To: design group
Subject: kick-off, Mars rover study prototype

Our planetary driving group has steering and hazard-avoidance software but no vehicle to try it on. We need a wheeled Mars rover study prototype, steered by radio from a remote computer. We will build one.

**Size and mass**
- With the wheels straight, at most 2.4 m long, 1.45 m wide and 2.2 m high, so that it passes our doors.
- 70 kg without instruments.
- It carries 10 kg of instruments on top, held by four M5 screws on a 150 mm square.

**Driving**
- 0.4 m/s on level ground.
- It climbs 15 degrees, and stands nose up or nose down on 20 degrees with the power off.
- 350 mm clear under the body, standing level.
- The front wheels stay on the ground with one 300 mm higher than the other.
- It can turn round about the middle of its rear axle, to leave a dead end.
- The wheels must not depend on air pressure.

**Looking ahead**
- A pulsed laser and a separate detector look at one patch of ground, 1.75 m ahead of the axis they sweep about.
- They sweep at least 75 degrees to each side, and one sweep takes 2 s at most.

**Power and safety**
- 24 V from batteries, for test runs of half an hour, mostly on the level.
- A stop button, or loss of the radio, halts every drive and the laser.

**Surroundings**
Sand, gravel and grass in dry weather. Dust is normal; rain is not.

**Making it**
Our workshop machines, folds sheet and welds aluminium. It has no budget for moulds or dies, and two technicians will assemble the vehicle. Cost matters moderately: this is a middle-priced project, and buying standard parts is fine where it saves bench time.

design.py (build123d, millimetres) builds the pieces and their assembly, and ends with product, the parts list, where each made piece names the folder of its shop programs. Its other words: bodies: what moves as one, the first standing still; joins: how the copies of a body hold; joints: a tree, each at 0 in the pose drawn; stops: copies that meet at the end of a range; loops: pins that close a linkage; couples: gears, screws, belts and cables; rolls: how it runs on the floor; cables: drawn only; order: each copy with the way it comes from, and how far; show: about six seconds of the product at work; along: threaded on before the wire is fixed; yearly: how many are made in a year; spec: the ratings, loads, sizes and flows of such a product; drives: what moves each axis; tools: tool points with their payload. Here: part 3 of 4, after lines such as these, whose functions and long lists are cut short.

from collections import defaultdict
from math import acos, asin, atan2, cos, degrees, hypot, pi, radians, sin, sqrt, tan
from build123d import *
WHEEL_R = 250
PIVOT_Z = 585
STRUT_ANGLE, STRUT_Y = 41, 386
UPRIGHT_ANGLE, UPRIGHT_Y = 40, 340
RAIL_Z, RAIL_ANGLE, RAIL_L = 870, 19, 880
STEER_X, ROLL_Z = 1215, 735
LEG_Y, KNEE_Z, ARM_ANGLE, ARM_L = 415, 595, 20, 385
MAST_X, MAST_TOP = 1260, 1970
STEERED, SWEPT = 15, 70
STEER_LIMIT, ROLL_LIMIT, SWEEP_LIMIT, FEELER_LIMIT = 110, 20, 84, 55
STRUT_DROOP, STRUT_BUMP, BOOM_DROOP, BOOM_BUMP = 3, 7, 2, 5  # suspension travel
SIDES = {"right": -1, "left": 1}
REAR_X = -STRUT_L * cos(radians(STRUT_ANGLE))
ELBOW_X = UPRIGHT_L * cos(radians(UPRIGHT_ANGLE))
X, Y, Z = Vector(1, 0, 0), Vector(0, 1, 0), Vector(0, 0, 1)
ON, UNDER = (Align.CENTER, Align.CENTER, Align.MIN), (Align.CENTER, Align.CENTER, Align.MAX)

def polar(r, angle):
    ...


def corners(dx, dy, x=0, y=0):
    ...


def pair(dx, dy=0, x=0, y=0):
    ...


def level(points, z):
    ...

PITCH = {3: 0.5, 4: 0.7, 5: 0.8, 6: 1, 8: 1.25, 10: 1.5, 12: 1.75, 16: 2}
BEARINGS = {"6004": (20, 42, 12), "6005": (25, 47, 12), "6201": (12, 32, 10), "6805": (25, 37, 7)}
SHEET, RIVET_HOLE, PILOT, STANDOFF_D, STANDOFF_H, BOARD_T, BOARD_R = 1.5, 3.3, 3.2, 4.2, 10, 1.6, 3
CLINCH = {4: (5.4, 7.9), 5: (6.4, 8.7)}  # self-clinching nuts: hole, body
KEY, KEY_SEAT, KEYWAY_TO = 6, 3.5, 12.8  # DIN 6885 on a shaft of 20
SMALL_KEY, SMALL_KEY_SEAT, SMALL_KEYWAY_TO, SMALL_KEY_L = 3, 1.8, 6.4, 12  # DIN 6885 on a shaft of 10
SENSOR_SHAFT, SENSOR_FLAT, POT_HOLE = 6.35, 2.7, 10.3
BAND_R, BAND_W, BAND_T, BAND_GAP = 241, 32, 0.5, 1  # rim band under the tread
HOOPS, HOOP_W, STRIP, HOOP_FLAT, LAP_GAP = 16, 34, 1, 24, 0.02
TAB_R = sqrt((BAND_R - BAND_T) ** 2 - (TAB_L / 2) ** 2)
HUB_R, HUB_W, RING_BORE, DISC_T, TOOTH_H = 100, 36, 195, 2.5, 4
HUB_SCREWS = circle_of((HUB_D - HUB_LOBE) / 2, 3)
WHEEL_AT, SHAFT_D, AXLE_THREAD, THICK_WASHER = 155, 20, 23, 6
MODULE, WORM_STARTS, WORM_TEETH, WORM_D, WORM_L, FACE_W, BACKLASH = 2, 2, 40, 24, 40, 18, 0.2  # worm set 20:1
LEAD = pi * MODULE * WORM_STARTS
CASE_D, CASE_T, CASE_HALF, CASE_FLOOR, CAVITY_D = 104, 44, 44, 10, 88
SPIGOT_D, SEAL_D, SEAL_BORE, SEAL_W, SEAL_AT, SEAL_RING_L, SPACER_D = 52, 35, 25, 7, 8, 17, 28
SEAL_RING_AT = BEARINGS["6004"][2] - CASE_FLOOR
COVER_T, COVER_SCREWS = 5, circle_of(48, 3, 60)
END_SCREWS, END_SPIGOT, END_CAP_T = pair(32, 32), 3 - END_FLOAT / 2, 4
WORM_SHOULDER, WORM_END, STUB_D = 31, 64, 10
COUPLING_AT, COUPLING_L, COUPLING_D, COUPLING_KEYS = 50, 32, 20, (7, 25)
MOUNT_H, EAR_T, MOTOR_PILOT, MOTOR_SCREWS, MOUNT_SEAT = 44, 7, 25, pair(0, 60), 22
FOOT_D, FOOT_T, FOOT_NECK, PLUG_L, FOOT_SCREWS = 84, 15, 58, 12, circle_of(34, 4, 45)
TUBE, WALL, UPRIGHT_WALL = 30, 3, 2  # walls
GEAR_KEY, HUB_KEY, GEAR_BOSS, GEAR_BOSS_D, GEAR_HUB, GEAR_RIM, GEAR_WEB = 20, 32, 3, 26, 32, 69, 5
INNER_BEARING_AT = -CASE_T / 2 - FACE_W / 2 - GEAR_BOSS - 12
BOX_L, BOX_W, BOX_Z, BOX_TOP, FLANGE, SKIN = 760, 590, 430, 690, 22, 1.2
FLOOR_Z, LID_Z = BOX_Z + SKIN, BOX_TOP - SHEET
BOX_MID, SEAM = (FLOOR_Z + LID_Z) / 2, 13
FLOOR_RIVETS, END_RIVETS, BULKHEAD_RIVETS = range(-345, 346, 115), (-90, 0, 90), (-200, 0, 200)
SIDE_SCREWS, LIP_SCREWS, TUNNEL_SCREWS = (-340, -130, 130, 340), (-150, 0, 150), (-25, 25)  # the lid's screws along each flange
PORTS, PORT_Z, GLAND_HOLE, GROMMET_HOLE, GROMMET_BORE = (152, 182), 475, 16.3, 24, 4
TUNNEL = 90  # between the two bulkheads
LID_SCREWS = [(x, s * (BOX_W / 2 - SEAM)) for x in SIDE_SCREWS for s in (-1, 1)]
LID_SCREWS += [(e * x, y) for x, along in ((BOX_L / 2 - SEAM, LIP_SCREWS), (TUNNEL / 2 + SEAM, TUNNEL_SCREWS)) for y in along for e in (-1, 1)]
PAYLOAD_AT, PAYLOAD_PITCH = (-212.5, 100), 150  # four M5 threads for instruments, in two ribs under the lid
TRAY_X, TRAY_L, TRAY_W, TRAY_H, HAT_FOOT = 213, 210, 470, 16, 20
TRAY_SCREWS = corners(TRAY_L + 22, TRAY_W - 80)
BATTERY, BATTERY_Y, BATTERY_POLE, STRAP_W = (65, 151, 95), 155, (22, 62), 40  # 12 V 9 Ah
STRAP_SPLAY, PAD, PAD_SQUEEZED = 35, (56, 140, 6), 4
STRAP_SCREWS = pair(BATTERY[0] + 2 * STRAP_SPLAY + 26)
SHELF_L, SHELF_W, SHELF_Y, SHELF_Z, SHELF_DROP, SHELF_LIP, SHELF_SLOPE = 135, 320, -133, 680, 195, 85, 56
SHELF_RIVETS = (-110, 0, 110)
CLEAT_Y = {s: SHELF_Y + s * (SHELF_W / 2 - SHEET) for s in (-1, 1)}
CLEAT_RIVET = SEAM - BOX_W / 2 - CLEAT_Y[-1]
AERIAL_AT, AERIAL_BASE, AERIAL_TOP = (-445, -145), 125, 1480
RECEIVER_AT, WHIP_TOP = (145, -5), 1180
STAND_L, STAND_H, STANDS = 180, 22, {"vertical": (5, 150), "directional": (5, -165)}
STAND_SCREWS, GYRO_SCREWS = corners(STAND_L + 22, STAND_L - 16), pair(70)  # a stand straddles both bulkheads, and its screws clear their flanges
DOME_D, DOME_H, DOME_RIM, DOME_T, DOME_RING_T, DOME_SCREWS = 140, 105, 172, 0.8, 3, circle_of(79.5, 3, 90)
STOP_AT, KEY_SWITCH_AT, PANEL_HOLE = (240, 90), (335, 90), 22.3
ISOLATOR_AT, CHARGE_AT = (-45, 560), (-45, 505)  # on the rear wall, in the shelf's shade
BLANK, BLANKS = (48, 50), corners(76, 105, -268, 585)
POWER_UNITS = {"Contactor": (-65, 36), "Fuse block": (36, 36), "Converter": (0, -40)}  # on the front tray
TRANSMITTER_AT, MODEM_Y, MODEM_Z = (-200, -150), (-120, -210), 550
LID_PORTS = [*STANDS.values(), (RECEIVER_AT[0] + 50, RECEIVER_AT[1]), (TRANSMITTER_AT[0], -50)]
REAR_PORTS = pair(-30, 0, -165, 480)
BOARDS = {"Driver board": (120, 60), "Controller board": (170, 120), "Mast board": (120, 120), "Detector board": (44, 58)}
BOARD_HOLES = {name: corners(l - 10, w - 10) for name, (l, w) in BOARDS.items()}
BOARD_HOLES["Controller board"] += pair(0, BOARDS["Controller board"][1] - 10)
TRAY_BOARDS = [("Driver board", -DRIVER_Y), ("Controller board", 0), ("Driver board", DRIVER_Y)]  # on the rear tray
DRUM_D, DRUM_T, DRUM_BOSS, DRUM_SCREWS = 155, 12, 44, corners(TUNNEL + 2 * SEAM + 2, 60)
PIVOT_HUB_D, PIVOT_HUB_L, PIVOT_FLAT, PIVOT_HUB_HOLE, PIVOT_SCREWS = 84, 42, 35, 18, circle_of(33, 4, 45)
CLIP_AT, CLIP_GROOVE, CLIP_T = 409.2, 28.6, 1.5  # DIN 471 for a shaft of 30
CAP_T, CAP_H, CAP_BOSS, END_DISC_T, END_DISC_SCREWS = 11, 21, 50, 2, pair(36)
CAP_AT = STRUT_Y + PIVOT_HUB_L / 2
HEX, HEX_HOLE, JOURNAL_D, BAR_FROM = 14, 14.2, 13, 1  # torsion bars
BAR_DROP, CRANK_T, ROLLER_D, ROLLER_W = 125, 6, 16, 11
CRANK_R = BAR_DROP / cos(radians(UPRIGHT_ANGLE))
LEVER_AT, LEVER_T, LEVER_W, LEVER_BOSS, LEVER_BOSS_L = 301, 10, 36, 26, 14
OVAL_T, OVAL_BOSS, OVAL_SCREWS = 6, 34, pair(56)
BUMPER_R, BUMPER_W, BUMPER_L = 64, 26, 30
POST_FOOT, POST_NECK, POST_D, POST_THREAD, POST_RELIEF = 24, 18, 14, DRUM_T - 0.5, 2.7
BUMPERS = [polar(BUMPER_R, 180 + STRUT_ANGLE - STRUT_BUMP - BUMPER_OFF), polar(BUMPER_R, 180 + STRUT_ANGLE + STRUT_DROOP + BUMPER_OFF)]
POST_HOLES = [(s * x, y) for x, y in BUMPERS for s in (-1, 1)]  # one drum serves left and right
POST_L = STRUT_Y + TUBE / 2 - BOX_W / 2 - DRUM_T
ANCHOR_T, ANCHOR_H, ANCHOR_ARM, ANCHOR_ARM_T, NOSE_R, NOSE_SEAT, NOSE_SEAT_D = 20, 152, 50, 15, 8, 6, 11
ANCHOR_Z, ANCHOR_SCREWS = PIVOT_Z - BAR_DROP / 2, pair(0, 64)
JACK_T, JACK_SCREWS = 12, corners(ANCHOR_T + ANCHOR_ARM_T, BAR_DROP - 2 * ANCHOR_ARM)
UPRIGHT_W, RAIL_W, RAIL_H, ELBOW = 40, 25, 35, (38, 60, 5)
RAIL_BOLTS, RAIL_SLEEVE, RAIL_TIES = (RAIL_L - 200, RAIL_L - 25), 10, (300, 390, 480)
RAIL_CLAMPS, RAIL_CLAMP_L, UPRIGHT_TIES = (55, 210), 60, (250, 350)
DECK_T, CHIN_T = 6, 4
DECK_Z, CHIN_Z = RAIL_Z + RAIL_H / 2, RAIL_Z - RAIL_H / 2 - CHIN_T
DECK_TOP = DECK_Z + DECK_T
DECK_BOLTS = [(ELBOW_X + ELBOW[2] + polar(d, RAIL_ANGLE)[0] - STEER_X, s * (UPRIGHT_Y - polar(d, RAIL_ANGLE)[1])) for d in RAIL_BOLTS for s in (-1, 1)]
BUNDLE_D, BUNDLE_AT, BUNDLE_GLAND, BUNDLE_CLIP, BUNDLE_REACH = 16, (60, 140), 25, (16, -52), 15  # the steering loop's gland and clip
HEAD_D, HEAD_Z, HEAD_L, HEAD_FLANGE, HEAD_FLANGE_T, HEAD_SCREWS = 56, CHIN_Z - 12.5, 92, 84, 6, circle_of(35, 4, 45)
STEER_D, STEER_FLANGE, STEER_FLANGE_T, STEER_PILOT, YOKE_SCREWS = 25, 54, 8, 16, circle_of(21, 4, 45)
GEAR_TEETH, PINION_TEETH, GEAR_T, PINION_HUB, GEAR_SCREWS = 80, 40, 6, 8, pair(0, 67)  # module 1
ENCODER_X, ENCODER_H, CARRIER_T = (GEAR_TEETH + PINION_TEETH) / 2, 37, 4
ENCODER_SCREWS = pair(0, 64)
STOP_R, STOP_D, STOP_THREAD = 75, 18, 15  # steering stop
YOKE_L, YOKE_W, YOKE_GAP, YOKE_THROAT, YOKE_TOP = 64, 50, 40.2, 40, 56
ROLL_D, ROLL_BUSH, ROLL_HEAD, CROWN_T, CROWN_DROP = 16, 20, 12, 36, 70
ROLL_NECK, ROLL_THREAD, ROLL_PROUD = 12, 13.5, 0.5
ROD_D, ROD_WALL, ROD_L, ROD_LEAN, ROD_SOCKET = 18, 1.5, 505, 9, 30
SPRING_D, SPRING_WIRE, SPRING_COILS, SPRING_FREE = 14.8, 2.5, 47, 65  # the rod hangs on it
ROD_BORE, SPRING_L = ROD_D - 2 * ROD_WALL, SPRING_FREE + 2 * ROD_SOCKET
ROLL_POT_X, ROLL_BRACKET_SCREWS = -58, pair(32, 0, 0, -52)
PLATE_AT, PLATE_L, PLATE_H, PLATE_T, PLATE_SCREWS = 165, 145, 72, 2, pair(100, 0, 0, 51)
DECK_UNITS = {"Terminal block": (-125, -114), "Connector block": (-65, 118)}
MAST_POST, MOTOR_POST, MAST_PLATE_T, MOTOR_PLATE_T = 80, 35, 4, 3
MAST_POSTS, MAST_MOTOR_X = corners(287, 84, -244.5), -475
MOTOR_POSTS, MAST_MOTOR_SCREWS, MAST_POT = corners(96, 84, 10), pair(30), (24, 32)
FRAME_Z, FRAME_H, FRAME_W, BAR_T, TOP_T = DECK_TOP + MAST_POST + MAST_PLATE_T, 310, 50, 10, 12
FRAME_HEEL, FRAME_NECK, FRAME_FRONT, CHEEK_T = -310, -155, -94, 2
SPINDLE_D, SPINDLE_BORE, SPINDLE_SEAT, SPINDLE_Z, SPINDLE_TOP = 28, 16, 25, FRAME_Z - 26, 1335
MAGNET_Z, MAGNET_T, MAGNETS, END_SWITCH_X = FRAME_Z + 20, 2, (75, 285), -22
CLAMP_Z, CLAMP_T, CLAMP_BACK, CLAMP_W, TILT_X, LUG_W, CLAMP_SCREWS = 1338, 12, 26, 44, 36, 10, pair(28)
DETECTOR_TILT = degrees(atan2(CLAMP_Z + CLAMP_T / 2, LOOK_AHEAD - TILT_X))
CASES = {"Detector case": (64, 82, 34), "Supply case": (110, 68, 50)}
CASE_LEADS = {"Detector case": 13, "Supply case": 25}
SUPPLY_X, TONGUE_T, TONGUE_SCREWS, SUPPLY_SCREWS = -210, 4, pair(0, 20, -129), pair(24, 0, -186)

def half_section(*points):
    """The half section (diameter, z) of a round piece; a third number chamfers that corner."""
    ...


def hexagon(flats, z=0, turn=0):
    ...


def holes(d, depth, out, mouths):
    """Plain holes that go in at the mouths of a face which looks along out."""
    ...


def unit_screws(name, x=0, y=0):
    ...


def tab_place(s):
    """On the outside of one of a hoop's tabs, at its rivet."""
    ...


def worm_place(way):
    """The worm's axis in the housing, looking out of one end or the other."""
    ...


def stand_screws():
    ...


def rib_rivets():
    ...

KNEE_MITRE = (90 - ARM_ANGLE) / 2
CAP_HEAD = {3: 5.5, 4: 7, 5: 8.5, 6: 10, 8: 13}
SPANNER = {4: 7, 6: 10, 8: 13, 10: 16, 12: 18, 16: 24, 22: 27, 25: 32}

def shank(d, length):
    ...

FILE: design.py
def make_clinch_nut(d):
    hole, body = CLINCH[d]
    with BuildPart() as nut:
        revolve(half_section((d, -0.9), (hole, -0.9), (hole, 0), (body, 0), (body, 2), (d, 2)), Axis.Z)
    return nut.part


def make_hex_bolt(d, length):
    with BuildPart() as bolt:
        revolve(half_section(*shank(d, length), (0, 0)), Axis.Z)
        extrude(hexagon(SPANNER[d]), 0.66 * d)
    return bolt.part


def make_tapping_screw():
    with BuildPart() as screw:
        revolve(half_section((0, -9.5), (0.8, -9.5), (4.2, -6.1), (4.2, 0), (8, 0), (8, 3.4, 1.4), (0, 3.4)), Axis.Z)
        with Locations((0, 0, 1.6)):
            for turn in (0, 90):
                Box(4.4, 1, 2, rotation=(0, 0, turn), align=ON, mode=Mode.SUBTRACT)
    return screw.part


def make_nut(d, height, overall=0):
    """A hexagon nut; with an overall height, one with a nylon insert."""
    with BuildPart() as nut:
        extrude(hexagon(SPANNER[d]), height)
        if overall:
            revolve(half_section((0, height), (0.94 * SPANNER[d], height), (0.8 * SPANNER[d], overall), (0, overall)), Axis.Z)
        holes(d, max(height, overall), -Z, [(0, 0, 0)])
    return nut.part


def make_rivet(d, grip):
    head = [(0, 0.6 * d), (0.7 * d, 0.55 * d), (1.4 * d, 0.3 * d), (1.75 * d, 0), (d, 0)]
    with BuildPart() as rivet:
        revolve(half_section(*head, *[(across, -grip - z) for across, z in head[::-1]]), Axis.Z)
    return rivet.part


# ================================================================ parts list
ALU, ALU_SHEET, ALU_HARD = "aluminium 6061-T6", "aluminium 5052-H32", "aluminium 7075-T6"
STOCK = {  # material and finish: the pieces made of it
    (ALU_SHEET, "aluminium"): "Hub disc, Box shell, Box side, Bulkhead, Lid, Lid rib, Shelf, Shelf cleat, Power tray, Board tray, Battery strap, Gyro stand, Elbow plate, Roll sensor bracket, "
                              "Knee gusset, Driver plate, Bracket cheek, Detector lid, Supply lid, Motor plate, Rail clamp",
    (ALU, "aluminium"): "Hub ring, Wheel hub, Drive housing, Drive cover, Worm cap, Axle spacer, Drive foot, Pivot hub, Anchor plate, Jack block, Rear strut, Boom upright, "
                        "Boom rail, Deck, Chin plate, Steering housing, Yoke, Arch crown, Arch arm, Arch leg, Bracket foot, Bracket top, Bracket web, Mast spindle, Mast tube, "
                        "Detector clamp, Detector housing, Detector case, Supply case, Mirror head, Mirror holder, Supply tongue, Mast plate, Encoder carrier, Bearing spacer",
    (ALU, "black anodised"): "Motor mount, Pivot drum, End disc, Dome ring",
    (ALU_HARD, "black anodised"): "Boom crank",
    (ALU_HARD, "white paint"): "Feeler rod",
    (ALU_SHEET, "white paint"): "Side patch, Blanking plate",
    (ALU_HARD, "aluminium"): "Pivot cap, Torsion lever, Bumper post, Steering stop, Hoop nut",
    ("spring steel", "blackened steel"): "Hoop",
    ("stainless spring steel 301", "stainless steel"): "Rim band",
    ("stainless steel 303", "stainless steel"): "Coupling, Clamp washer",
    ("steel C45", "blackened steel"): "Wheel shaft, Pivot stub, Steering shaft, Roll pin",
    ("alloy steel 42CrMo4", "blackened steel"): "Rear torsion bar, Front torsion bar, Anchor arm",
    ("phosphor bronze", "bronze"): "Pivot bush, Roll bush, Lever bearing",
    ("brass C360", "brass"): "Steering gear, Pinion",
    ("aluminium 3003-H14", "gold anodised"): "Dome",
    ("FR4", "#54321f plastic"): ", ".join(BOARDS),
}
PIECES = {name: {"folder": name.lower().replace(" ", "_"), "material": material, "finish": finish} for (material, finish), names in STOCK.items() for name in names.split(", ")}
PIECES["Rim band"]["flexible"] = True


def thread(d, start, end, male=False, pitch=None):
    return {"male": male, "d": d, "pitch": pitch or PITCH[d], "from": list(start), "to": list(end)}


def threads_up(d, points, depth):
    return [thread(d, (x, y, 0), (x, y, depth)) for x, y in points]


def bought(name, what, finish, grams, **more):
    PIECES[name] = {"bought": what, "finish": finish, "grams": grams, **more}


PIECES["Bumper post"]["threads"] = [thread(12, (0, 0, -POST_RELIEF), (0, 0, -POST_THREAD), True)]
PIECES["Pivot drum"]["threads"] = threads_up(12, POST_HOLES, DRUM_T)
for end, kind, grams in (("Front", "right-angle", 1850), ("Rear", "in-line", 1550)):
    motor = f"DC gear motor 24 V 80 W, {kind} 8:1, 380 rpm idle, 1.8 N m rated, 6.4 N m and 12 A stalled, with spring-applied brake and tachometer"
    bought(f"{end} gearmotor", motor, "black paint", grams, threads=threads_up(5, MOTOR_SCREWS, 12))
    bought(f"{end} gearmotor shaft", motor, "steel", 25)
worm_set = "matched worm set 20:1, module 2: hardened and ground two-start worm, throated bronze wheel"
bought("Worm", worm_set, "steel", 210, material="case-hardening steel 16MnCr5")
bought("Worm wheel", worm_set, "bronze", 360, material="phosphor bronze")
motor = "DC worm gear motor 12 V 6 W, 20 rpm, 0.8 N m"
bought("Mast gearmotor", motor, "black paint", 170, threads=threads_up(4, MAST_MOTOR_SCREWS, -10))
bought("Mast gearmotor shaft", motor, "steel", 12)
sensor = "absolute optical encoder 10 bit 5 V, with right-angle head 2:1"
bought("Steering encoder", sensor, "dark grey paint", 420, threads=threads_up(4, ENCODER_SCREWS, 10))
bought("Steering encoder shaft", sensor, "steel", 6)
sensor = "precision potentiometer 10k, 340 degrees"
bought("Potentiometer", sensor, "black plastic", 20, threads=[thread(10, (0, 0, 0), (0, 0, 8), True, 0.75)])
bought("Potentiometer shaft", sensor, "steel", 7)
for name, what, finish, grams in (
    ("Contactor", "DC contactor 24 V 60 A, coil 12 V 3 W", "black plastic", 180),
    ("Fuse block", "blade fuse block 32 V with bus stud and minus bar: main 50 A, four of 15 A, two of 5 A", "black plastic", 155),
    ("Converter", "DC-DC converter 24 V to 12 V, 60 W", "aluminium", 200),
    ("Transmitter", "telemetry transmitter 12 V 6 W", "aluminium", 350),
    ("Receiver", "command receiver 12 V 1 W with whip aerial", "white paint", 250),
    ("Radio modem", "audio FSK modem 12 V 1 W, for a radio link", "light grey paint", 130),
    ("Terminal block", "barrier terminal block, 10 ways, 20 A", "#2b1a14 plastic", 150),
    ("Connector block", "multipole connector block, 24 ways, 16 A", "light grey plastic", 120),
    ("Pulser supply", "laser pulser supply module 12 V 2 W", "black plastic", 90),
    ("End switch", "Hall end switch 5 V", "black plastic", 10),
):
    bought(name, what, finish, grams, threads=threads_up(4, unit_screws(name), 12))
bought("Tread", "turf tyre 20 x 6.50, tread cap", "black rubber", 1900, material="rubber NR")  # bought as a whole tyre, whose side walls are cut off
bought("Battery", "sealed lead-acid battery 12 V 9 Ah", "dark grey plastic", 2600)
bought("Vertical gyro", "vertical gyroscope 12 V 8 W", "grey paint", 800, threads=threads_up(4, GYRO_SCREWS, 12))
bought("Directional gyro", "directional gyroscope 12 V 8 W", "black paint", 700, threads=threads_up(4, GYRO_SCREWS, 12))
bought("Aerial", "base-loaded whip aerial", "chrome", 160, threads=threads_up(6, [(0, 0)], 14))
for name, what, finish in (("Stop button", "latching stop button 22 mm, 24 V 6 A", "#c0281e plastic"), ("Key switch", "key switch 22 mm, off - on - start with spring return, 24 V 6 A", "chrome"),
                           ("Charge socket", "charging socket 22 mm with cap, 24 V 10 A", "black plastic")):
    bought(name, what, finish, 45, threads=[thread(22, (0, 0, 0), (0, 0, -14), True, 1)])
bought("Isolator", "battery isolator switch 22 mm with key, 48 V 100 A", "black plastic", 110, threads=[thread(22, (0, 0, 0), (0, 0, 12), True, 1)])
bought("Panel nut", "panel nut M22 x 1", "black plastic", 2, threads=[thread(22, (0, 0, 0), (0, 0, 4), pitch=1)])
bought("Laser pulser", "pulsed GaAs laser module with collimator, 1 W in pulses of 10 us", "black paint", 140)
bought("Photodetector", "silicon photodiode with lens and filter, 12 V", "black paint", 50)
bought("Mirror", "first-surface mirror 28 x 22 x 3", "chrome", 5, material="glass")
bought("Belt", "timing belt 6 T5, 1075 long", "black rubber", 15, material="rubber PU")
for name, bore, grams in (("Motor pulley", SENSOR_SHAFT, 35), ("Mast pulley", SPINDLE_SEAT, 30)):
    bought(name, f"timing pulley T5, 25 teeth, bore {bore}", "aluminium", grams, threads=[thread(3, (bore / 2 + 5, 0, 4), (bore / 2, 0, 4))])
for name, length in (("Mast post", MAST_POST), ("Motor post", MOTOR_POST)):
    bought(name, f"aluminium hexagon spacer M5 x {length}, male-female", "aluminium", round(0.4 * length),
           threads=[thread(5, (0, 0, 0), (0, 0, -DECK_T), True), thread(5, (0, 0, length), (0, 0, length - 12))])
bought("Lip seal", "shaft seal DIN 3760 25 x 35 x 7", "black rubber", 6, material="rubber NBR")  # its lip and its rim are drawn without their oversize
bought("Seal ring", "hardened and plunge-ground inner ring IR 20 x 25 x 17", "steel", 24, material="bearing steel 100Cr6")
bought("Roller washer", "heavy washer DIN 7349 6.4 x 17 x 3", "zinc steel", 5)
bought("Rail sleeve", f"aluminium spacer sleeve 6.4 x {RAIL_SLEEVE} x {RAIL_H}", "aluminium", 4)
bought("Axle washer", "heavy washer DIN 7349 13 x 30 x 6", "zinc steel", 27)
bought("Gear key", f"parallel key DIN 6885 A 6 x 6 x {GEAR_KEY}", "steel", 5)
bought("Hub key", f"parallel key DIN 6885 A 6 x 6 x {HUB_KEY}", "steel", 9)
bought("Coupling key", f"parallel key DIN 6885 A 3 x 3 x {SMALL_KEY_L}", "steel", 0.8)
bought("Circlip", "circlip DIN 471 30 x 1.5", "blackened steel", 3, material="spring steel", flexible=True)
bought("Cam follower", "cam follower KR 16", "steel", 19, threads=[thread(6, (0, 0, -8), (0, 0, -16), True)])  # its ring turns on needles; drawn as one piece
bought("Bumper", "polyurethane buffer block 26 x 26 x 30, bore 14, 90 Shore A", "black rubber", 19, material="rubber PU")
bought("Rod spring", "close-wound coil spring, wire 2.5, 14.8 x 125", "blackened steel", 70, material="spring steel")
bought("Grommet", "sealing membrane grommet IP67, hole 24, for a cable of 4", "black rubber", 3, material="rubber EPDM")
bought("Small grommet", "rubber grommet 5 x 8", "black rubber", 0.5, material="rubber EPDM")
bought("Cable sleeve", "rubber cable sleeve 5 x 10 x 8", "black rubber", 0.6, material="rubber EPDM")
bought("Rod plug", "end plug for tube 18 x 1.5", "white plastic", 3, material="ABS")
bought("Battery pad", "self-adhesive foam pad 56 x 140 x 6", "black rubber", 7, material="foam")
bought("Gland nut", "gland lock nut M16 x 1.5", "grey plastic", 2, threads=[thread(16, (0, 0, 0), (0, 0, 5), pitch=1.5)])
bought("Bundle gland", "cable gland M25 x 1.5", "black plastic", 18, threads=[thread(25, (0, 0, 0), (0, 0, -11), True, 1.5)])
bought("Bundle nut", "gland lock nut M25 x 1.5", "black plastic", 3, threads=[thread(25, (0, 0, 0), (0, 0, 6), pitch=1.5)])
bought("Bundle clip", "rubber-lined P-clip DIN 3016 for 16 mm", "black rubber", 8)
for name in ("Cable tie", "Upright tie"):
    bought(name, "cable tie 4.8 x 200", "black plastic", 1, material="PA6", flexible=True)
PIECES["Standoff"] = {"bought": f"STANDOFF M3x{STANDOFF_H}"}
PIECES["Magnet"] = {"bought": f"MAGNET 6x{MAGNET_T}"}
PIECES["Gland"] = {"bought": "GLAND M16"}
PIECES.update({f"{ring} ring {size}": {"bought": f"BEARING {size}"} for size in BEARINGS for ring in ("Inner", "Outer")})
STANDARDS = {"Cap screw": "ISO4762", "Button screw": "ISO7380", "Set screw": "ISO4026", "Bolt": "ISO4017", "Dowel": "ISO2338", "Tapping screw": "TAPPING",
             "Lock nut": "ISO7040", "Thin nut": "ISO4035", "Clinch nut": "CLINCH", "Washer": "ISO7089", "Rivet": "RIVET"}

# ================================================================ where each copy goes, in the order of assembly
# Screws, studs and set screws in tapped metal go in with thread locker, which the joins don't list
PLACES, BODIES, JOINS = defaultdict(list), defaultdict(list, box=[]), []
JOINTS, STOPS, LOOPS, COUPLES, DRIVES, ROLLERS = [], [], [], [], [], []


def frame(origin, z=Z, x=None):
    return Plane(origin, x_dir=x, z_dir=z).location


def point(place, *local):
    return (place * Pos(*local)).position


def direction(place, local):
    return point(place, *local) - place.position


def listed(vector):
    return [round(v, 6) for v in vector]

def seats(place, out, points):
    """Places for fasteners whose heads look along out."""
    return [place * frame(p, out) for p in points]


def hinge(name, on, moves, at, axis, **more):
    JOINTS.append({"name": name, "type": "hinge", "on": on, "moves": moves, "at": listed(at), "axis": listed(axis), **more})


def stop(joint, at, *between):
    STOPS.append({"joint": joint, "at": at, "between": list(between)})


def new_copy(body, piece, place):
    kind, _, size = piece.rpartition(" ")
    if kind in STANDARDS:
        PIECES[piece] = {"bought": f"{STANDARDS[kind]} {size}"}
    PLACES[piece].append(place)
    BODIES[body].append(f"{piece}-{len(PLACES[piece])}")
    return BODIES[body][-1]


class Bench:
    """The steps that build the vehicle, or one group beside it."""

    def __init__(self, name, body):
        self.name, self.body, self.steps = name, body, []

    def put(self, piece, place, way=Z, travel=40, body=None, **joins):
        """One copy, which comes along its own way; joins name what it is pressed, welded or glued to."""
        name = new_copy(body or self.body, piece, place)
        self.steps.append({"put": [name], "from": listed(direction(place, way)), "travel": travel})
        JOINS.extend([name, other, how] for how, others in joins.items() for other in ([others] if isinstance(others, str) else others))
        return name

    def fasten(self, piece, place, out, points, travel=30, body=None, **joins):
        """Several fasteners that come the same way."""
        names = [new_copy(body or self.body, piece, seat) for seat in seats(place, out, points)]
        self.steps.append({"put": names, "from": listed(direction(place, out)), "travel": travel})
        JOINS.extend([name, other, how] for how, other in joins.items() for name in names)
        return names

    def by_way_of(self, place, *moves):
        """What was put last comes round corners; the moves lead from its seat outward."""
        self.steps[-1] = {"put": self.steps[-1]["put"], "path": [listed(direction(place, move)) for move in moves]}

    def unit(self, fixed, turning, place, way, turning_body, travel=40, body=None):
        """The two parts of a bearing, motor or sensor."""
        names = [new_copy(body or self.body, fixed, place), new_copy(turning_body, turning, place)]
        self.steps.append({"put": names, "from": listed(direction(place, way)), "travel": travel})
        return names

    def bearing(self, size, place, way, fixed_body, turning_body, travel=40, housing=None, shaft=None):
        """It is pressed into a housing by its outer ring, or onto a shaft by its inner one. The other ring slides, so no press goes through the balls."""
        outer, inner = self.unit(f"Outer ring {size}", f"Inner ring {size}", place, way, turning_body, travel, fixed_body)
        JOINS.append([outer, housing, "press"] if housing else [inner, shaft, "press"])

    def clinch(self, d, sheet, z, points):
        """Nuts pressed into the underside of a sheet, which lies at z."""
        self.fasten(f"Clinch nut M{d}", Location(), -Z, level(points, z), 10, press=sheet)

    def board(self, name, place, sheet):
        """A board on its standoffs; place is on the far face of the sheet that they are clinched into."""
        self.fasten("Standoff", place, Z, level(BOARD_HOLES[name], 0), 15, press=sheet)
        self.put(name, place * Pos(0, 0, STANDOFF_H))
        self.fasten("Button screw M3x6", place, Z, level(BOARD_HOLES[name], STANDOFF_H + BOARD_T), 12)

    def cased(self, name, place, under, screw="Button screw M4x8"):
        """A bought unit, screwed on from behind a plate that is under thick."""
        self.put(name, place)
        self.fasten(screw, place, -Z, level(unit_screws(name), -under))

    def open_case(self, name, place):
        """A milled case with a grommet in each end."""
        self.put(name, place)
        for e in (-1, 1):
            self.put("Small grommet", place * frame((e * CASES[name][0] / 2, 0, CASE_LEADS[name]), X * e), travel=8)

    def glands(self, out, wall, points):
        """Glands inside a wall of the box, with their nuts outside."""
        self.fasten("Gland", Location(-out * wall), -out, points, 15)
        self.fasten("Gland nut", Location(), out, points, 15)

    def take(self, group, way, travel, **more):
        self.steps += [{"group": group.name, "steps": group.steps}, {"put": ["@" + group.name], "from": listed(way), "travel": travel, **more}]


ORIGIN, TAPPING, SHELL_RIVET = Location(), "Tapping screw 4.2x9.5", "Rivet 3.2x2.7"
PIVOT = Vector(0, 0, PIVOT_Z)
HEAD = Pos(STEER_X, 0, 0)
AXLE = HEAD * Rot(0, 0, STEERED)
ROLL = AXLE * Pos(0, 0, ROLL_Z)
LOOP_CLIP = ROLL * frame((CROWN_T / 2, *BUNDLE_CLIP), X, Z)
BRACKET = Pos(MAST_X, 0, 0)
MAST = BRACKET * Rot(0, 0, SWEPT)
rover = Bench("rover", "box")


def at_pivot(s, y, angle, drop=0):
    """On the hubs' axis, or drop below it: z looks outward on side s, and x stands at angle above forward."""
    x, z = polar(1, angle)
    return frame((0, s * y, PIVOT_Z - drop), Y * s, (x, 0, z))


def upright(origin, out):
    """z looks along out, y up."""
    return frame(origin, out, Z.cross(out))


def drive_place(end, s):
    if end == "front":
        return AXLE * upright((0, s * (LEG_Y - TUBE / 2), WHEEL_R), Y * s)
    x, z = polar(1, STRUT_ANGLE)
    return frame((REAR_X, s * (STRUT_Y - TUBE / 2), WHEEL_R), Y * s, Vector(x, 0, z).cross(Y * s))


def worm_hand(end, s):
    """The worm lies behind a front leg, and under a rear strut."""
    return s if end == "front" else -s


REAR_ARM_ANGLE = 180 + STRUT_ANGLE + 45
JACK = upright((-TUNNEL / 2 - SHEET, 0, ANCHOR_Z), -X)


def build_box():
    rover.clinch(4, rover.put("Box shell", ORIGIN), LID_Z - SKIN, [(e * (BOX_L / 2 - SEAM), y) for y in LIP_SCREWS for e in (-1, 1)])
    rover.put("Isolator", upright((SKIN - BOX_L / 2, *ISOLATOR_AT), -X), -Z, 50)
    rover.fasten("Panel nut", ORIGIN, -X, [(-BOX_L / 2, *ISOLATOR_AT)], 50)
    rover.put("Charge socket", upright((-BOX_L / 2, *CHARGE_AT), -X))
    rover.fasten("Panel nut", ORIGIN, X, [(SKIN - BOX_L / 2, *CHARGE_AT)], 50)
    shelf = Bench("shelf", "box")
    shelf.put("Shelf", Pos(-BOX_L / 2, SHELF_Y, SHELF_Z))
    shelf.put("Aerial", Pos(*AERIAL_AT, SHELF_Z))
    shelf.fasten("Cap screw M6x12", ORIGIN, -Z, [(*AERIAL_AT, SHELF_Z - SHEET)])
    for s, y in CLEAT_Y.items():
        cleat = frame((-BOX_L / 2, y, BOX_MID), -X, -Y * s)
        shelf.put("Shelf cleat", cleat, X, 10)
        shelf.fasten("Rivet 3.2x3", cleat, -X, [(-SHEET, 0, SEAM)], 10)
    rover.take(shelf, -X, 30)
    rover.fasten(SHELL_RIVET, Pos(SKIN - BOX_L / 2, 0, 0), X, [(0, SHELF_Y + y, SHELF_Z - SEAM) for y in SHELF_RIVETS] + [(0, CLEAT_Y[1] - CLEAT_RIVET, BOX_MID)], 10)
    for y in MODEM_Y:
        rover.cased("Radio modem", upright((-BOX_L / 2, y, MODEM_Z), -X), SKIN)
    rover.glands(-X, SKIN, [(-BOX_L / 2, y, z) for y, z in REAR_PORTS])
    tunnel = Bench("tunnel", "box")
    tunnel.put("Anchor plate", upright((0, 0, ANCHOR_Z), -Y))
    for e in (-1, 1):
        bulkhead = tunnel.put("Bulkhead", upright((e * TUNNEL / 2, 0, BOX_MID), X * e))
        tunnel.clinch(4, bulkhead, LID_Z - SHEET, [(e * (TUNNEL / 2 + SEAM), y) for y in TUNNEL_SCREWS])
    tunnel.fasten("Cap screw M8x16", upright((TUNNEL / 2, 0, ANCHOR_Z), X), Z, level(ANCHOR_SCREWS, SHEET))
    tunnel.put("Jack block", JACK)
    tunnel.fasten("Cap screw M8x30", JACK, Z, level(ANCHOR_SCREWS, JACK_T), 40)
    rover.take(tunnel, Z, 280)
    rover.fasten(SHELL_RIVET, ORIGIN, -Z, [(e * (TUNNEL / 2 + SEAM), y, BOX_Z) for e in (-1, 1) for y in BULKHEAD_RIVETS], 10)
    for name, s in SIDES.items():
        seam = s * (BOX_W / 2 - SEAM)
        wall = Bench(f"{name} wall", "box")
        side = wall.put("Box side", upright((0, s * BOX_W / 2, BOX_MID), -Y * s))
        wall.clinch(4, side, LID_Z - SHEET, [(x, seam) for x in SIDE_SCREWS])
        wall.glands(Y * s, SHEET, [(e * x, s * BOX_W / 2, PORT_Z) for x in PORTS for e in (-1, 1)])
        rover.take(wall, Y * s, 40)
        rover.fasten(SHELL_RIVET, ORIGIN, -Z, [(x, seam, BOX_Z) for x in FLOOR_RIVETS], 10)
        for e in (-1, 1):
            rover.fasten(SHELL_RIVET, ORIGIN, X * e, [(e * BOX_L / 2, seam, BOX_MID + z) for z in END_RIVETS if (e, s, z) != (-1, -1, 0)], 10)
        if s < 0:
            rover.fasten("Rivet 3.2x4.2", ORIGIN, -X, [(-BOX_L / 2 - SHEET, seam, BOX_MID)], 10)  # it takes in the shelf's cleat
            rover.put("Side patch", upright((0, -BOX_W / 2, 0), -Y), glue=side)
        else:
            for x, z in BLANKS:
                rover.put("Blanking plate", upright((x, BOX_W / 2, z), Y), glue=side)


def bush_hub(bench, place, hub):
    for out in (Z, -Z):
        bench.put("Pivot bush", place * frame(out * (PIVOT_HUB_L / 2), out), press=hub)


def build_trunnion(side, s):
    """The drum and its stub on the box side, and the front torsion bar with its lever."""
    wall = upright((0, s * BOX_W / 2, PIVOT_Z), Y * s)
    trunnion = Bench(f"{side} trunnion", "box")
    trunnion.put("Pivot stub", wall, -Z, 130, press=trunnion.put("Pivot drum", wall))
    rover.take(trunnion, Y * s, 40)
    rover.fasten("Cap screw M6x12", wall, -Z, level(DRUM_SCREWS, -2 * SHEET))
    rover.put("Lever bearing", wall * Pos(0, -BAR_DROP))
    rover.fasten("Washer M5", wall * Pos(0, -BAR_DROP), -Z, level(OVAL_SCREWS, -SHEET))
    rover.fasten("Button screw M5x8", wall * Pos(0, -BAR_DROP), -Z, level(OVAL_SCREWS, -SHEET - 1))
    rover.put("Anchor arm", at_pivot(s, ANCHOR_T / 2, 90, BAR_DROP))
    bar = rover.put("Front torsion bar", at_pivot(s, 0, 90, BAR_DROP), travel=330)
    lever, body = at_pivot(s, LEVER_AT, 0, BAR_DROP), f"{side} lever"
    name = rover.put("Torsion lever", lever, body=body)
    rover.fasten("Set screw M5x10", lever, -X, [(-HEX / 2 - 10, 0, LEVER_T / 2)], body=body)
    # the bar twists rather than bends, and the lever goes only as far as the boom's roller takes it
    hinge(body, "box", body, lever.position, -Y, range=[-BOOM_DROOP - 0.5, BOOM_BUMP + 0.5], flexes=bar)
    return name


def build_boom_member(side, s, lever):
    member = Bench(f"{side} boom member", "boom")
    along = at_pivot(s, UPRIGHT_Y, UPRIGHT_ANGLE)
    hub = member.put("Pivot hub", along * Rot(180, 0, 0))
    tube = member.put("Boom upright", along * Rot(90 + 90 * s, 0, 0), X, weld=hub)
    elbow = member.put("Elbow plate", upright((ELBOW_X, s * UPRIGHT_Y, RAIL_Z), X), weld=tube)
    rail_place = frame((ELBOW_X + ELBOW[2], s * UPRIGHT_Y, RAIL_Z), -Z * s, polar(1, -s * RAIL_ANGLE))
    rail = member.put("Boom rail", rail_place, X, weld=elbow)
    member.fasten("Rail sleeve", rail_place, Z, [(x, 0, -RAIL_H / 2) for x in RAIL_BOLTS], 45, glue=rail)  # the deck's bolts clamp on these
    for x in RAIL_CLAMPS:
        member.put("Rail clamp", rail_place * frame((x, 0, 0), -Z * s, X), travel=45)
    for e in (-1, 1):
        member.fasten(TAPPING, rail_place, Y * e, [(x, e * (RAIL_W / 2 + SHEET), 0) for x in RAIL_CLAMPS])
    ties = {new_copy("boom", "Cable tie", rail_place * frame((x, 0, 0), X, -Y)): rail for x in RAIL_TIES}
    if side == "left":
        ties |= {new_copy("boom", "Upright tie", along * frame((x, 0, 0), X, Z)): tube for x in UPRIGHT_TIES}
    member.steps.append({"put": list(ties), "in_place": "tied"})
    JOINS.extend([tie, held, "tie"] for tie, held in ties.items())
    bush_hub(member, along, hub)
    crank = at_pivot(s, UPRIGHT_Y - PIVOT_HUB_L / 2 - CRANK_T, UPRIGHT_ANGLE - 90)
    member.put("Boom crank", crank, -Z)
    member.fasten("Button screw M6x16", crank, -Z, level(PIVOT_SCREWS, 0))
    [roller] = member.fasten("Cam follower", crank, -Z, [(CRANK_R, 0, 0)])
    member.fasten("Roller washer", crank, Z, [(CRANK_R, 0, CRANK_T)])
    member.fasten("Lock nut M6", crank, Z, [(CRANK_R, 0, CRANK_T + 3)])
    rover.take(member, Y * s, 130)
    LOOPS.append({"between": [f"{side} lever", "boom"], "type": "slot", "at": listed(point(crank, CRANK_R, 0, -ROLLER_W / 2)), "axis": [0, 1, 0], "along": [1, 0, 0]})
    for at in (-BOOM_DROOP, BOOM_BUMP):
        stop("boom", at, roller, lever)


def build_strut(side, s):
    body = f"{side} strut"
    strut = Bench(body, body)
    along = at_pivot(s, STRUT_Y, 180 + STRUT_ANGLE)
    hub = strut.put("Pivot hub", along)
    tube = strut.put("Rear strut", along, X, weld=hub)
    strut.put("Drive foot", drive_place("rear", s), -Y, weld=tube)
    bush_hub(strut, along, hub)
    for (x, z), at in zip(BUMPERS, (STRUT_BUMP, -STRUT_DROOP)):
        post = frame((x, s * (BOX_W / 2 + DRUM_T), PIVOT_Z + z), Y * s, direction(at_pivot(s, 0, STRUT_ANGLE - at), X))
        stop(body, at, tube, rover.put("Bumper", post * Pos(0, 0, POST_L - BUMPER_L), glue=rover.put("Bumper post", post, travel=110)))
    rover.take(strut, Y * s, 80)
    rover.put("Circlip", at_pivot(s, CLIP_AT, 0), travel=10, snap=f"Pivot stub-{len(PLACES['Circlip']) + 1}")
    rover.put("Anchor arm", at_pivot(s, ANCHOR_T / 2, REAR_ARM_ANGLE))
    bar = rover.put("Rear torsion bar", at_pivot(s, 0, REAR_ARM_ANGLE), travel=440)
    cap = at_pivot(s, CAP_AT, REAR_ARM_ANGLE)
    rover.put("Pivot cap", cap, body=body)
    rover.fasten("Cap screw M6x20", along, Z, level(PIVOT_SCREWS, PIVOT_HUB_L / 2 + CAP_T), body=body)
    rover.put("End disc", cap * Pos(0, 0, CAP_H), body=body)
    rover.fasten("Button screw M4x8", cap, Z, level(END_DISC_SCREWS, CAP_H + END_DISC_T), body=body)
    # the bar twists rather than bends, and the bumpers give a little beyond this range
    hinge(body, "box", body, along.position, Y, range=[-STRUT_DROOP, STRUT_BUMP], flexes=bar)


def set_ride_height():
    """Each jack screw's tip bears on the nose of an anchor arm."""
    # the bars are drawn untwisted; under the vehicle's weight each screw stands a few millimetres further in
    for x, y in JACK_SCREWS:
        lean = radians(270 - REAR_ARM_ANGLE if y > 0 else 0)
        tip = (NOSE_SEAT + (ANCHOR_ARM + 3) * sin(lean)) / cos(lean)
        rover.fasten("Thin nut M8", JACK, Z, [(x, y, JACK_T)])
        rover.fasten("Bolt M8x70", JACK, Z, [(x, y, tip + 70 - TUNNEL / 2 - SHEET)], 70)


def pinion_on(bench, place, body):
    name = bench.put("Pinion", place, body=body)
    bench.fasten("Set screw M3x5", place, X, [(SENSOR_FLAT + 5, 0, PINION_HUB / 2)], 10, body)
    return name


def build_deck():
    """Deck, chin plate and steering housing; gives the fixed gear and the stop."""
    deck = Bench("deck", "boom")
    deck.put("Deck", HEAD * Pos(0, 0, DECK_Z))
    for name, at in DECK_UNITS.items():
        deck.cased(name, HEAD * Pos(*at, DECK_TOP), DECK_T, "Button screw M4x16")
    rover.take(deck, Z, 60)
    chin = Bench("chin", "boom")
    under = HEAD * Pos(0, 0, CHIN_Z)
    chin.put("Chin plate", under)
    gear = chin.put("Steering gear", under * Pos(0, 0, -GEAR_T), -Z)
    chin.fasten("Button screw M3x10", under, Z, level(GEAR_SCREWS, CHIN_T))
    chin.fasten("Bundle gland", under, -Z, [(*BUNDLE_AT, 0)])
    chin.fasten("Bundle nut", under, Z, [(*BUNDLE_AT, CHIN_T)])
    rover.take(chin, -Z, 60)
    head = Bench("steering housing", "boom")
    housing = head.put("Steering housing", HEAD * Pos(0, 0, HEAD_Z))
    width = BEARINGS["6005"][2]
    head.bearing("6005", HEAD * Pos(0, 0, HEAD_Z), -Z, "boom", "yoke", housing=housing)
    head.put("Bearing spacer", HEAD * Pos(0, 0, HEAD_Z + width), travel=90, body="yoke")
    head.bearing("6005", HEAD * Pos(0, 0, HEAD_Z + HEAD_L - width), Z, "boom", "yoke", housing=housing)
    rover.take(head, Z, 80)
    rover.fasten("Cap screw M5x12", HEAD, Z, level(HEAD_SCREWS, DECK_TOP + HEAD_FLANGE_T), body="boom")
    rover.fasten("Button screw M6x55", under, -Z, level(DECK_BOLTS, 0), 60, "boom")
    rover.fasten("Lock nut M6", HEAD, Z, level(DECK_BOLTS, DECK_TOP), body="boom")
    post = rover.put("Steering stop", HEAD * frame((-STOP_R, 0, DECK_Z), -Z), travel=50, body="boom")
    rover.fasten("Cap screw M8x16", HEAD, Z, [(-STOP_R, 0, DECK_TOP)], body="boom")
    return gear, post


def knee_place(s, angle):
    """At a knee of the arch: x points inward, angle above level, and y to the outside of the bend."""
    y, z = polar(1, angle)
    return AXLE * frame((0, s * LEG_Y, KNEE_Z), -X * s, (0, -s * y, z))


def driver_place(s):
    """The middle of a driver plate's front face; z looks to the rear."""
    return knee_place(s, ARM_ANGLE) * Pos(PLATE_AT, -PLATE_SCREWS[0][1]) * Rot(0, 90 - 90 * s, 0) * Pos(0, 0, TUBE / 2)


def build_front_axle(gear, post):
    arch = Bench("front axle", "arch")
    crown = arch.put("Arch crown", ROLL)
    for s in SIDES.values():
        arm = arch.put("Arch arm", knee_place(s, ARM_ANGLE), -X, weld=crown)
        leg = arch.put("Arch leg", knee_place(s, -90) * Rot(180, 0, 0), X, weld=arm)
        arch.put("Drive foot", drive_place("front", s), -Y, weld=leg)
        for turn in (0, 180):
            arch.put("Knee gusset", knee_place(s, -KNEE_MITRE) * Rot(turn, 0, 0) * Pos(0, 0, TUBE / 2), weld=[arm, leg])
    for s in SIDES.values():
        plate = driver_place(s)
        driver = Bench(f"driver {s}", "arch")
        driver.board("Driver board", plate, driver.put("Driver plate", plate))
        arch.take(driver, direction(plate, Z), 40)
        arch.fasten(TAPPING, plate, Z, level(PLATE_SCREWS, PLATE_T))
    for e in (-1, 1):
        arch.put("Roll bush", ROLL * frame((e * CROWN_T / 2, 0, 0), X * e), press=crown)
    arch.put("Bundle clip", LOOP_CLIP, travel=20)
    arch.fasten("Button screw M4x8", LOOP_CLIP, Z, [(0, 0, SHEET)])
    arch.body = "yoke"
    yoke = arch.put("Yoke", ROLL, travel=70)
    pin = ROLL * frame((-YOKE_L / 2 - ROLL_PROUD, 0, 0), -X, Z)
    arch.put("Roll pin", pin, travel=100)
    arch.fasten("Washer M10", ROLL, X, [(YOKE_L / 2, 0, 0)])
    arch.fasten("Lock nut M10", ROLL, X, [(YOKE_L / 2 + 2, 0, 0)])
    sensor, pot = Bench("roll sensor", "arch"), ROLL * frame((ROLL_POT_X, 0, 0), X, Z)
    sensor.put("Roll sensor bracket", ROLL)
    sensor.unit("Potentiometer", "Potentiometer shaft", pot, -Z, "yoke")
    sensor.fasten("Thin nut M10x0.75", pot, Z, [(0, 0, SHEET)])
    arch.take(sensor, direction(ROLL, -X), 30)
    arch.fasten("Button screw M4x8", ROLL, -X, [(-CROWN_T / 2 - SHEET, y, z) for y, z in ROLL_BRACKET_SCREWS], body="arch")
    arch.fasten("Set screw M4x8", pin, X, [(SENSOR_FLAT + 8, 0, ROLL_HEAD - 5)])
    top = ROLL * Pos(0, 0, YOKE_TOP + CARRIER_T)
    encoder, case = Bench("encoder", "yoke"), top * Pos(ENCODER_X, 0)
    carrier = encoder.put("Encoder carrier", top * Pos(0, 0, -CARRIER_T))
    encoder.unit("Steering encoder", "Steering encoder shaft", case, Z, "encoder pinion")
    encoder.fasten("Button screw M4x12", case, -Z, level(ENCODER_SCREWS, -CARRIER_T))
    meshed = Rot(0, 0, (STEERED * GEAR_TEETH + 180) / PINION_TEETH)
    PLACES["Steering encoder shaft"][0] = case * meshed
    pinion = pinion_on(encoder, case * Pos(0, 0, ENCODER_H + 1.5) * meshed, "encoder pinion")
    arch.take(encoder, Z, 40)
    arch.put("Steering shaft", top)
    arch.fasten("Cap screw M5x25", top, Z, level(YOKE_SCREWS, STEER_FLANGE_T))
    rover.take(arch, -Z, 140)
    rover.fasten("Clamp washer", AXLE, Z, [(0, 0, HEAD_Z + HEAD_L)], body="yoke")
    rover.fasten("Lock nut M16", AXLE, Z, [(0, 0, HEAD_Z + HEAD_L + THICK_WASHER)], body="yoke")
    socket = ROLL * Pos(0, 0, -CROWN_DROP) * Rot(0, ROD_LEAN, 0)
    spring = rover.put("Rod spring", socket * Pos(0, 0, ROD_SOCKET - SPRING_L), -Z, body="arch", glue=crown)  # both ends are potted in epoxy
    rod = rover.put("Feeler rod", socket * Pos(0, 0, -SPRING_FREE), -Z, body="feeler", glue=spring)
    rover.put("Rod plug", socket * Pos(0, 0, -SPRING_FREE - ROD_L), -Z, body="feeler", glue=rod)
    # the spring bends every way; only its swing fore and aft is listed
    hinge("feeler", "arch", "feeler", point(socket, 0, 0, -SPRING_FREE / 2), direction(socket, Y), range=[-FEELER_LIMIT, FEELER_LIMIT], flexes=spring)
    # no motor steers: the difference of the front wheels' speeds swivels the axle, and the ground rolls it
    hinge("steer", "boom", "yoke", point(HEAD, 0, 0, HEAD_Z), Z, range=[-STEER_LIMIT - STEERED, STEER_LIMIT - STEERED])
    hinge("axle roll", "yoke", "arch", ROLL.position, direction(ROLL, X), range=[-ROLL_LIMIT, ROLL_LIMIT], holds_by="load")
    hinge("encoder pinion", "yoke", "encoder pinion", case.position, Z)
    COUPLES.append({"follows": "encoder pinion", "drive": "steer", "ratio": GEAR_TEETH / PINION_TEETH, "between": [pinion, gear]})
    for e in (-1, 1):
        stop("steer", e * STEER_LIMIT - STEERED, carrier, post)
        stop("axle roll", e * ROLL_LIMIT, crown, yoke)


def build_drive(end, side, s):
    """A worm gearbox on its foot, and its motor."""
    # it is packed with grease, with sealant on its flanges and on the foot's screws; neither is listed
    corner, place, hand = f"{end} {side}", drive_place(end, s), worm_hand(end, s)
    carrier, wheel, worm = "arch" if end == "front" else f"{side} strut", f"{corner} wheel", f"{corner} worm"
    case = place * Rot(0, 0, 90 - 90 * hand)
    box = Bench(f"{corner} gearbox", carrier)
    housing = box.put("Drive housing", case)
    shaft_set = Bench(f"{corner} shaft", wheel)
    shaft = shaft_set.put("Wheel shaft", case)
    shaft_set.bearing("6004", case * Pos(0, 0, -CASE_FLOOR), Z, carrier, wheel, 220, shaft=shaft)
    shaft_set.put("Seal ring", case * Pos(0, 0, SEAL_RING_AT), travel=210, press=shaft)
    shaft_set.put("Gear key", case * frame((SHAFT_D / 2 - KEY_SEAT, 0, -(CASE_T + GEAR_BOSS) / 2), X, Z), press=shaft)
    gear = shaft_set.put("Worm wheel", case * Pos(0, 0, -CASE_T / 2), -Z)
    shaft_set.bearing("6004", case * Pos(0, 0, INNER_BEARING_AT), -Z, carrier, wheel, shaft=shaft)
    box.take(shaft_set, direction(case, -Z), 260)
    box.put("Drive cover", case * Pos(0, 0, -CASE_T), -Z, 30)
    box.fasten("Button screw M4x12", case, -Z, level(COVER_SCREWS, -CASE_T - COVER_T))
    top, bottom = case * worm_place(hand), case * worm_place(-hand)
    keys = [top * frame((STUB_D / 2 - SMALL_KEY_SEAT, 0, COUPLING_AT + z), X, Z) for z in COUPLING_KEYS]
    worm_shaft = Bench(worm, worm)
    screw = worm_shaft.put("Worm", top)
    worm_shaft.bearing("6201", top * Pos(0, 0, WORM_SHOULDER), Z, carrier, worm, shaft=screw)
    worm_shaft.put("Coupling key", keys[0], press=screw)
    box.take(worm_shaft, direction(top, Z), 100, lead=LEAD, at=listed(top.position))
    box.bearing("6201", bottom * Pos(0, 0, WORM_SHOULDER), Z, carrier, worm, shaft=screw)  # the worm's stub stands out of the housing, and rests on the anvil
    box.put("Coupling", top * Pos(0, 0, COUPLING_AT), body=worm)
    for look, piece, seat, bolt in ((bottom, "Worm cap", END_CAP_T, "Button screw M4x12"), (top, "Motor mount", MOUNT_SEAT, "Cap screw M4x30")):
        box.put(piece, look * Pos(0, 0, CASE_HALF), travel=50)
        box.fasten(bolt, look, Z, level(END_SCREWS, CASE_HALF + seat), 60)
    keyed, face = Bench(f"{corner} motor", carrier), top * Pos(0, 0, CASE_HALF + MOUNT_H)
    motor = keyed.unit(f"{end.title()} gearmotor", f"{end.title()} gearmotor shaft", face, Z, worm)
    keyed.put("Coupling key", keys[1], body=worm, press=motor[1])
    box.take(keyed, direction(face, Z), 40)
    box.fasten("Cap screw M5x16", face, -Z, level(MOTOR_SCREWS, -EAR_T))
    box.by_way_of(face, -20 * Z, 40 * X)
    box.fasten("Set screw M4x5", keys[1], Z, [(0, 0, SMALL_KEY + 5)], body=worm)
    box.put("Lip seal", case * Pos(0, 0, SEAL_AT), travel=210, press=housing)
    rover.take(box, direction(case, -Z), 220)
    rover.fasten("Cap screw M6x25", place, Z, level(FOOT_SCREWS, FOOT_T), body=carrier)
    rover.put("Axle spacer", case, travel=210, body=wheel)
    rover.put("Hub key", case * frame((SHAFT_D / 2 - KEY_SEAT, 0, WHEEL_AT), X, Z), body=wheel, press=shaft)
    hinge(wheel, carrier, wheel, point(case, 0, 0, WHEEL_AT), direction(case, Z * s))
    hinge(worm, carrier, worm, top.position, direction(case, Y * s))
    COUPLES.append({"follows": worm, "drive": wheel, "ratio": -WORM_TEETH / WORM_STARTS, "between": [screw, gear]})
    # at its lead of 9.5 degrees the worm passes on 47% with a friction of 0.16, and more when run in; the speed is that without load
    # stalled, the motor could give 60 at the wheel; its driver's current limit holds that to 33, to spare the boom
    DRIVES.append({"joint": wheel, "by": motor, "rated": 16.8, "peak": 33, "speed": 114, "brake": True})
    build_wheel(wheel, case * Pos(0, 0, WHEEL_AT))


def build_wheel(body, place):
    """The hoops are screwed on from inside the ring, while that is still empty."""
    wheel = Bench(body, body)
    ring = wheel.put("Hub ring", place)
    outer, inner = place * Pos(0, 0, HUB_W / 2), place * Rot(180, 0, 0) * Pos(0, 0, HUB_W / 2)
    wheel.put("Hub disc", outer, weld=ring)  # TIG, inside the ring
    turns = [place * Rot(0, 0, 360 * (k + 0.5) / HOOPS) for k in range(HOOPS)]
    spokes = [turn * frame((HUB_R, 0, 0), X, Z) for turn in turns]
    seat = sqrt((RING_BORE / 2) ** 2 - (CAP_HEAD[4] / 2) ** 2) - HUB_R
    for spoke in spokes:
        wheel.put("Hoop", spoke, travel=10)
        wheel.put("Hoop nut", spoke * Pos(0, 0, 2 * STRIP + LAP_GAP) * Rot(0, 0, 90))
        wheel.by_way_of(spoke, 100 * Z, 40 * Y, 120 * X)
        wheel.fasten("Cap screw M4x10", spoke, -Z, [(0, 0, seat)], 15)
    wheel.put("Wheel hub", place, -Z, 60)
    wheel.put("Hub disc", inner)
    for disc in (outer, inner):
        wheel.fasten("Button screw M5x12", disc, Z, level(HUB_SCREWS, DISC_T))
    band = wheel.put("Rim band", turns[0], travel=110)  # sprung open, then riveted down from one end to the other
    for spoke in spokes:
        for s in (1, -1):
            wheel.fasten("Rivet 3x1.6", spoke * tab_place(s), Z, [(0, 0, BAND_R - TAB_R)], 6)
    ROLLERS.append([body, wheel.put("Tread", place, travel=180, glue=band)])  # it is stretched over the hoops, not slid on
    rover.take(wheel, direction(place, Z), 160)
    rover.fasten("Axle washer", outer, Z, [(0, 0, DISC_T)], body=body)
    rover.fasten("Lock nut M12", outer, Z, [(0, 0, DISC_T + THICK_WASHER)], body=body)


POWER_TRAY, BOARD_TRAY, LID = Pos(TRAY_X, 0, FLOOR_Z + TRAY_H), Pos(-TRAY_X, 0, FLOOR_Z + TRAY_H), Pos(0, 0, BOX_TOP)


def fill_box():
    power, boards = Bench("power tray", "box"), Bench("board tray", "box")
    tray = power.put("Power tray", POWER_TRAY * Pos(0, 0, -TRAY_H))
    for name, at in POWER_UNITS.items():
        power.cased(name, POWER_TRAY * Pos(*at), SHEET)
    for turn in (0, 180):
        bay = POWER_TRAY * Rot(0, 0, turn) * Pos(0, -BATTERY_Y)
        power.put("Battery pad", bay, glue=tray)
        power.put("Battery", bay * Pos(0, 0, PAD_SQUEEZED))
        power.put("Battery strap", bay, travel=110)
        power.fasten(TAPPING, bay, Z, level(STRAP_SCREWS, SHEET))
    tray = boards.put("Board tray", BOARD_TRAY * Pos(0, 0, -TRAY_H))
    for name, y in TRAY_BOARDS:
        boards.board(name, BOARD_TRAY * Pos(0, y, -SHEET), tray)
    for group, place in ((power, POWER_TRAY), (boards, BOARD_TRAY)):
        rover.take(group, Z, 280)
        rover.fasten(TAPPING, place, -Z, level(TRAY_SCREWS, -TRAY_H - SKIN))

def close_box():
    lid = Bench("lid", "box")
    lid.clinch(4, lid.put("Lid", LID * Pos(0, 0, -SHEET)), LID_Z, stand_screws())
    for s in (-1, 1):
        x, y = PAYLOAD_AT[0], PAYLOAD_AT[1] + s * PAYLOAD_PITCH / 2
        rib = Bench(f"rib {s}", "box")
        rib.clinch(5, rib.put("Lid rib", frame((x, y, LID_Z), -Z, X * s)), LID_Z - SHEET, pair(PAYLOAD_PITCH, 0, x, y))
        lid.take(rib, -Z, 30)
    lid.fasten("Rivet 3.2x3", LID, Z, level(rib_rivets(), 0), 10)
    lid.fasten("Button screw M5x8", LID, Z, level(corners(PAYLOAD_PITCH, PAYLOAD_PITCH, *PAYLOAD_AT), 0))  # they close the threads until instruments are fitted
    lid.fasten("Grommet", LID, Z, level(LID_PORTS, 0), 10)
    lid.cased("Transmitter", LID * Pos(*TRANSMITTER_AT), SHEET)
    lid.cased("Receiver", LID * Pos(*RECEIVER_AT), SHEET)
    for name, at in (("Stop button", STOP_AT), ("Key switch", KEY_SWITCH_AT)):
        lid.put(name, LID * Pos(*at), travel=50)
        lid.fasten("Panel nut", LID, -Z, [(*at, -SHEET)], 50)
    for kind, at in STANDS.items():
        gyro, place = Bench(f"{kind} gyro", "box"), LID * Pos(*at) * Rot(0, 0, 90)
        gyro.put("Gyro stand", place)
        gyro.put(f"{kind.title()} gyro", place * Pos(0, 0, STAND_H))
        gyro.fasten("Button screw M4x8", place, -Z, level(GYRO_SCREWS, STAND_H - SHEET))
        if kind == "vertical":
            gyro.put("Dome", place * Pos(0, 0, STAND_H), travel=90)
            gyro.put("Dome ring", place * Pos(0, 0, STAND_H + DOME_T), travel=110)
            gyro.fasten(TAPPING, place, Z, level(DOME_SCREWS, STAND_H + DOME_T + DOME_RING_T))
        lid.take(gyro, Z, 30)
        lid.fasten("Button screw M4x8", place, Z, level(STAND_SCREWS, SHEET))
    rover.take(lid, Z, 60)
    rover.fasten("Button screw M4x8", LID, Z, level(LID_SCREWS, 0))


MAST_DRIVE = BRACKET * Pos(MAST_MOTOR_X, 0, DECK_TOP + MOTOR_POST)
CHEEK = BRACKET * upright((0, FRAME_W / 2 + CHEEK_T, FRAME_Z), -Y)
SUPPLY = BRACKET * upright((SUPPLY_X, CASES["Supply case"][2] / 2, FRAME_Z + FRAME_H + TONGUE_T + CASES["Supply case"][1] / 2), -Y)
AMPLIFIER = MAST * upright((-CLAMP_BACK, 0, CLAMP_Z + CLAMP_T / 2), -X)
AMPLIFIER_LID = AMPLIFIER * Pos(0, 0, CASES["Detector case"][2] + SHEET) * Rot(0, 180, 0)
EYE = MAST * upright((TILT_X, 0, CLAMP_Z + CLAMP_T / 2), -Y) * Rot(0, 0, -DETECTOR_TILT)


def build_mast_drive():
    rover.fasten("Motor post", MAST_DRIVE, Z, level(MOTOR_POSTS, -MOTOR_POST), body="boom")
    drive = Bench("mast drive", "boom")
    drive.put("Motor plate", MAST_DRIVE)
    motor = drive.unit("Mast gearmotor", "Mast gearmotor shaft", MAST_DRIVE, -Z, "mast motor", 50)
    drive.fasten("Button screw M4x8", MAST_DRIVE, Z, level(MAST_MOTOR_SCREWS, MOTOR_PLATE_T))
    pot = MAST_DRIVE * Pos(*MAST_POT) * Rot(0, 0, 2 * degrees(atan2(*MAST_POT[::-1])) + 180 / PINION_TEETH)
    drive.unit("Potentiometer", "Potentiometer shaft", pot, -Z, "mast sensor")
    drive.fasten("Thin nut M10x0.75", pot, Z, [(0, 0, MOTOR_PLATE_T)])
    pinions = [pinion_on(drive, place * Pos(0, 0, MOTOR_PLATE_T + 5.5), body) for place, body in ((pot, "mast sensor"), (MAST_DRIVE, "mast motor"))]
    hub = BRACKET * Pos(MAST_MOTOR_X, 0, SPINDLE_Z)
    pulley = drive.put("Motor pulley", hub, body="mast motor")
    drive.fasten("Set screw M3x5", hub, X, [(SENSOR_FLAT + 5, 0, 4)], 10, "mast motor")
    rover.take(drive, Z, 60)
    rover.fasten("Button screw M5x12", MAST_DRIVE, Z, level(MOTOR_POSTS, MOTOR_PLATE_T), body="boom")
    hinge("mast motor", "boom", "mast motor", MAST_DRIVE.position, Z)
    hinge("mast sensor", "boom", "mast sensor", pot.position, Z)
    COUPLES.append({"follows": "mast motor", "drive": "mast", "between": [pulley, "Mast pulley-1"], "belt": "Belt-1"})
    COUPLES.append({"follows": "mast sensor", "drive": "mast motor", "ratio": -1, "between": pinions})
    DRIVES.append({"joint": "mast", "by": motor, "rated": 0.8, "peak": 2.4, "speed": 120, "brake": False})
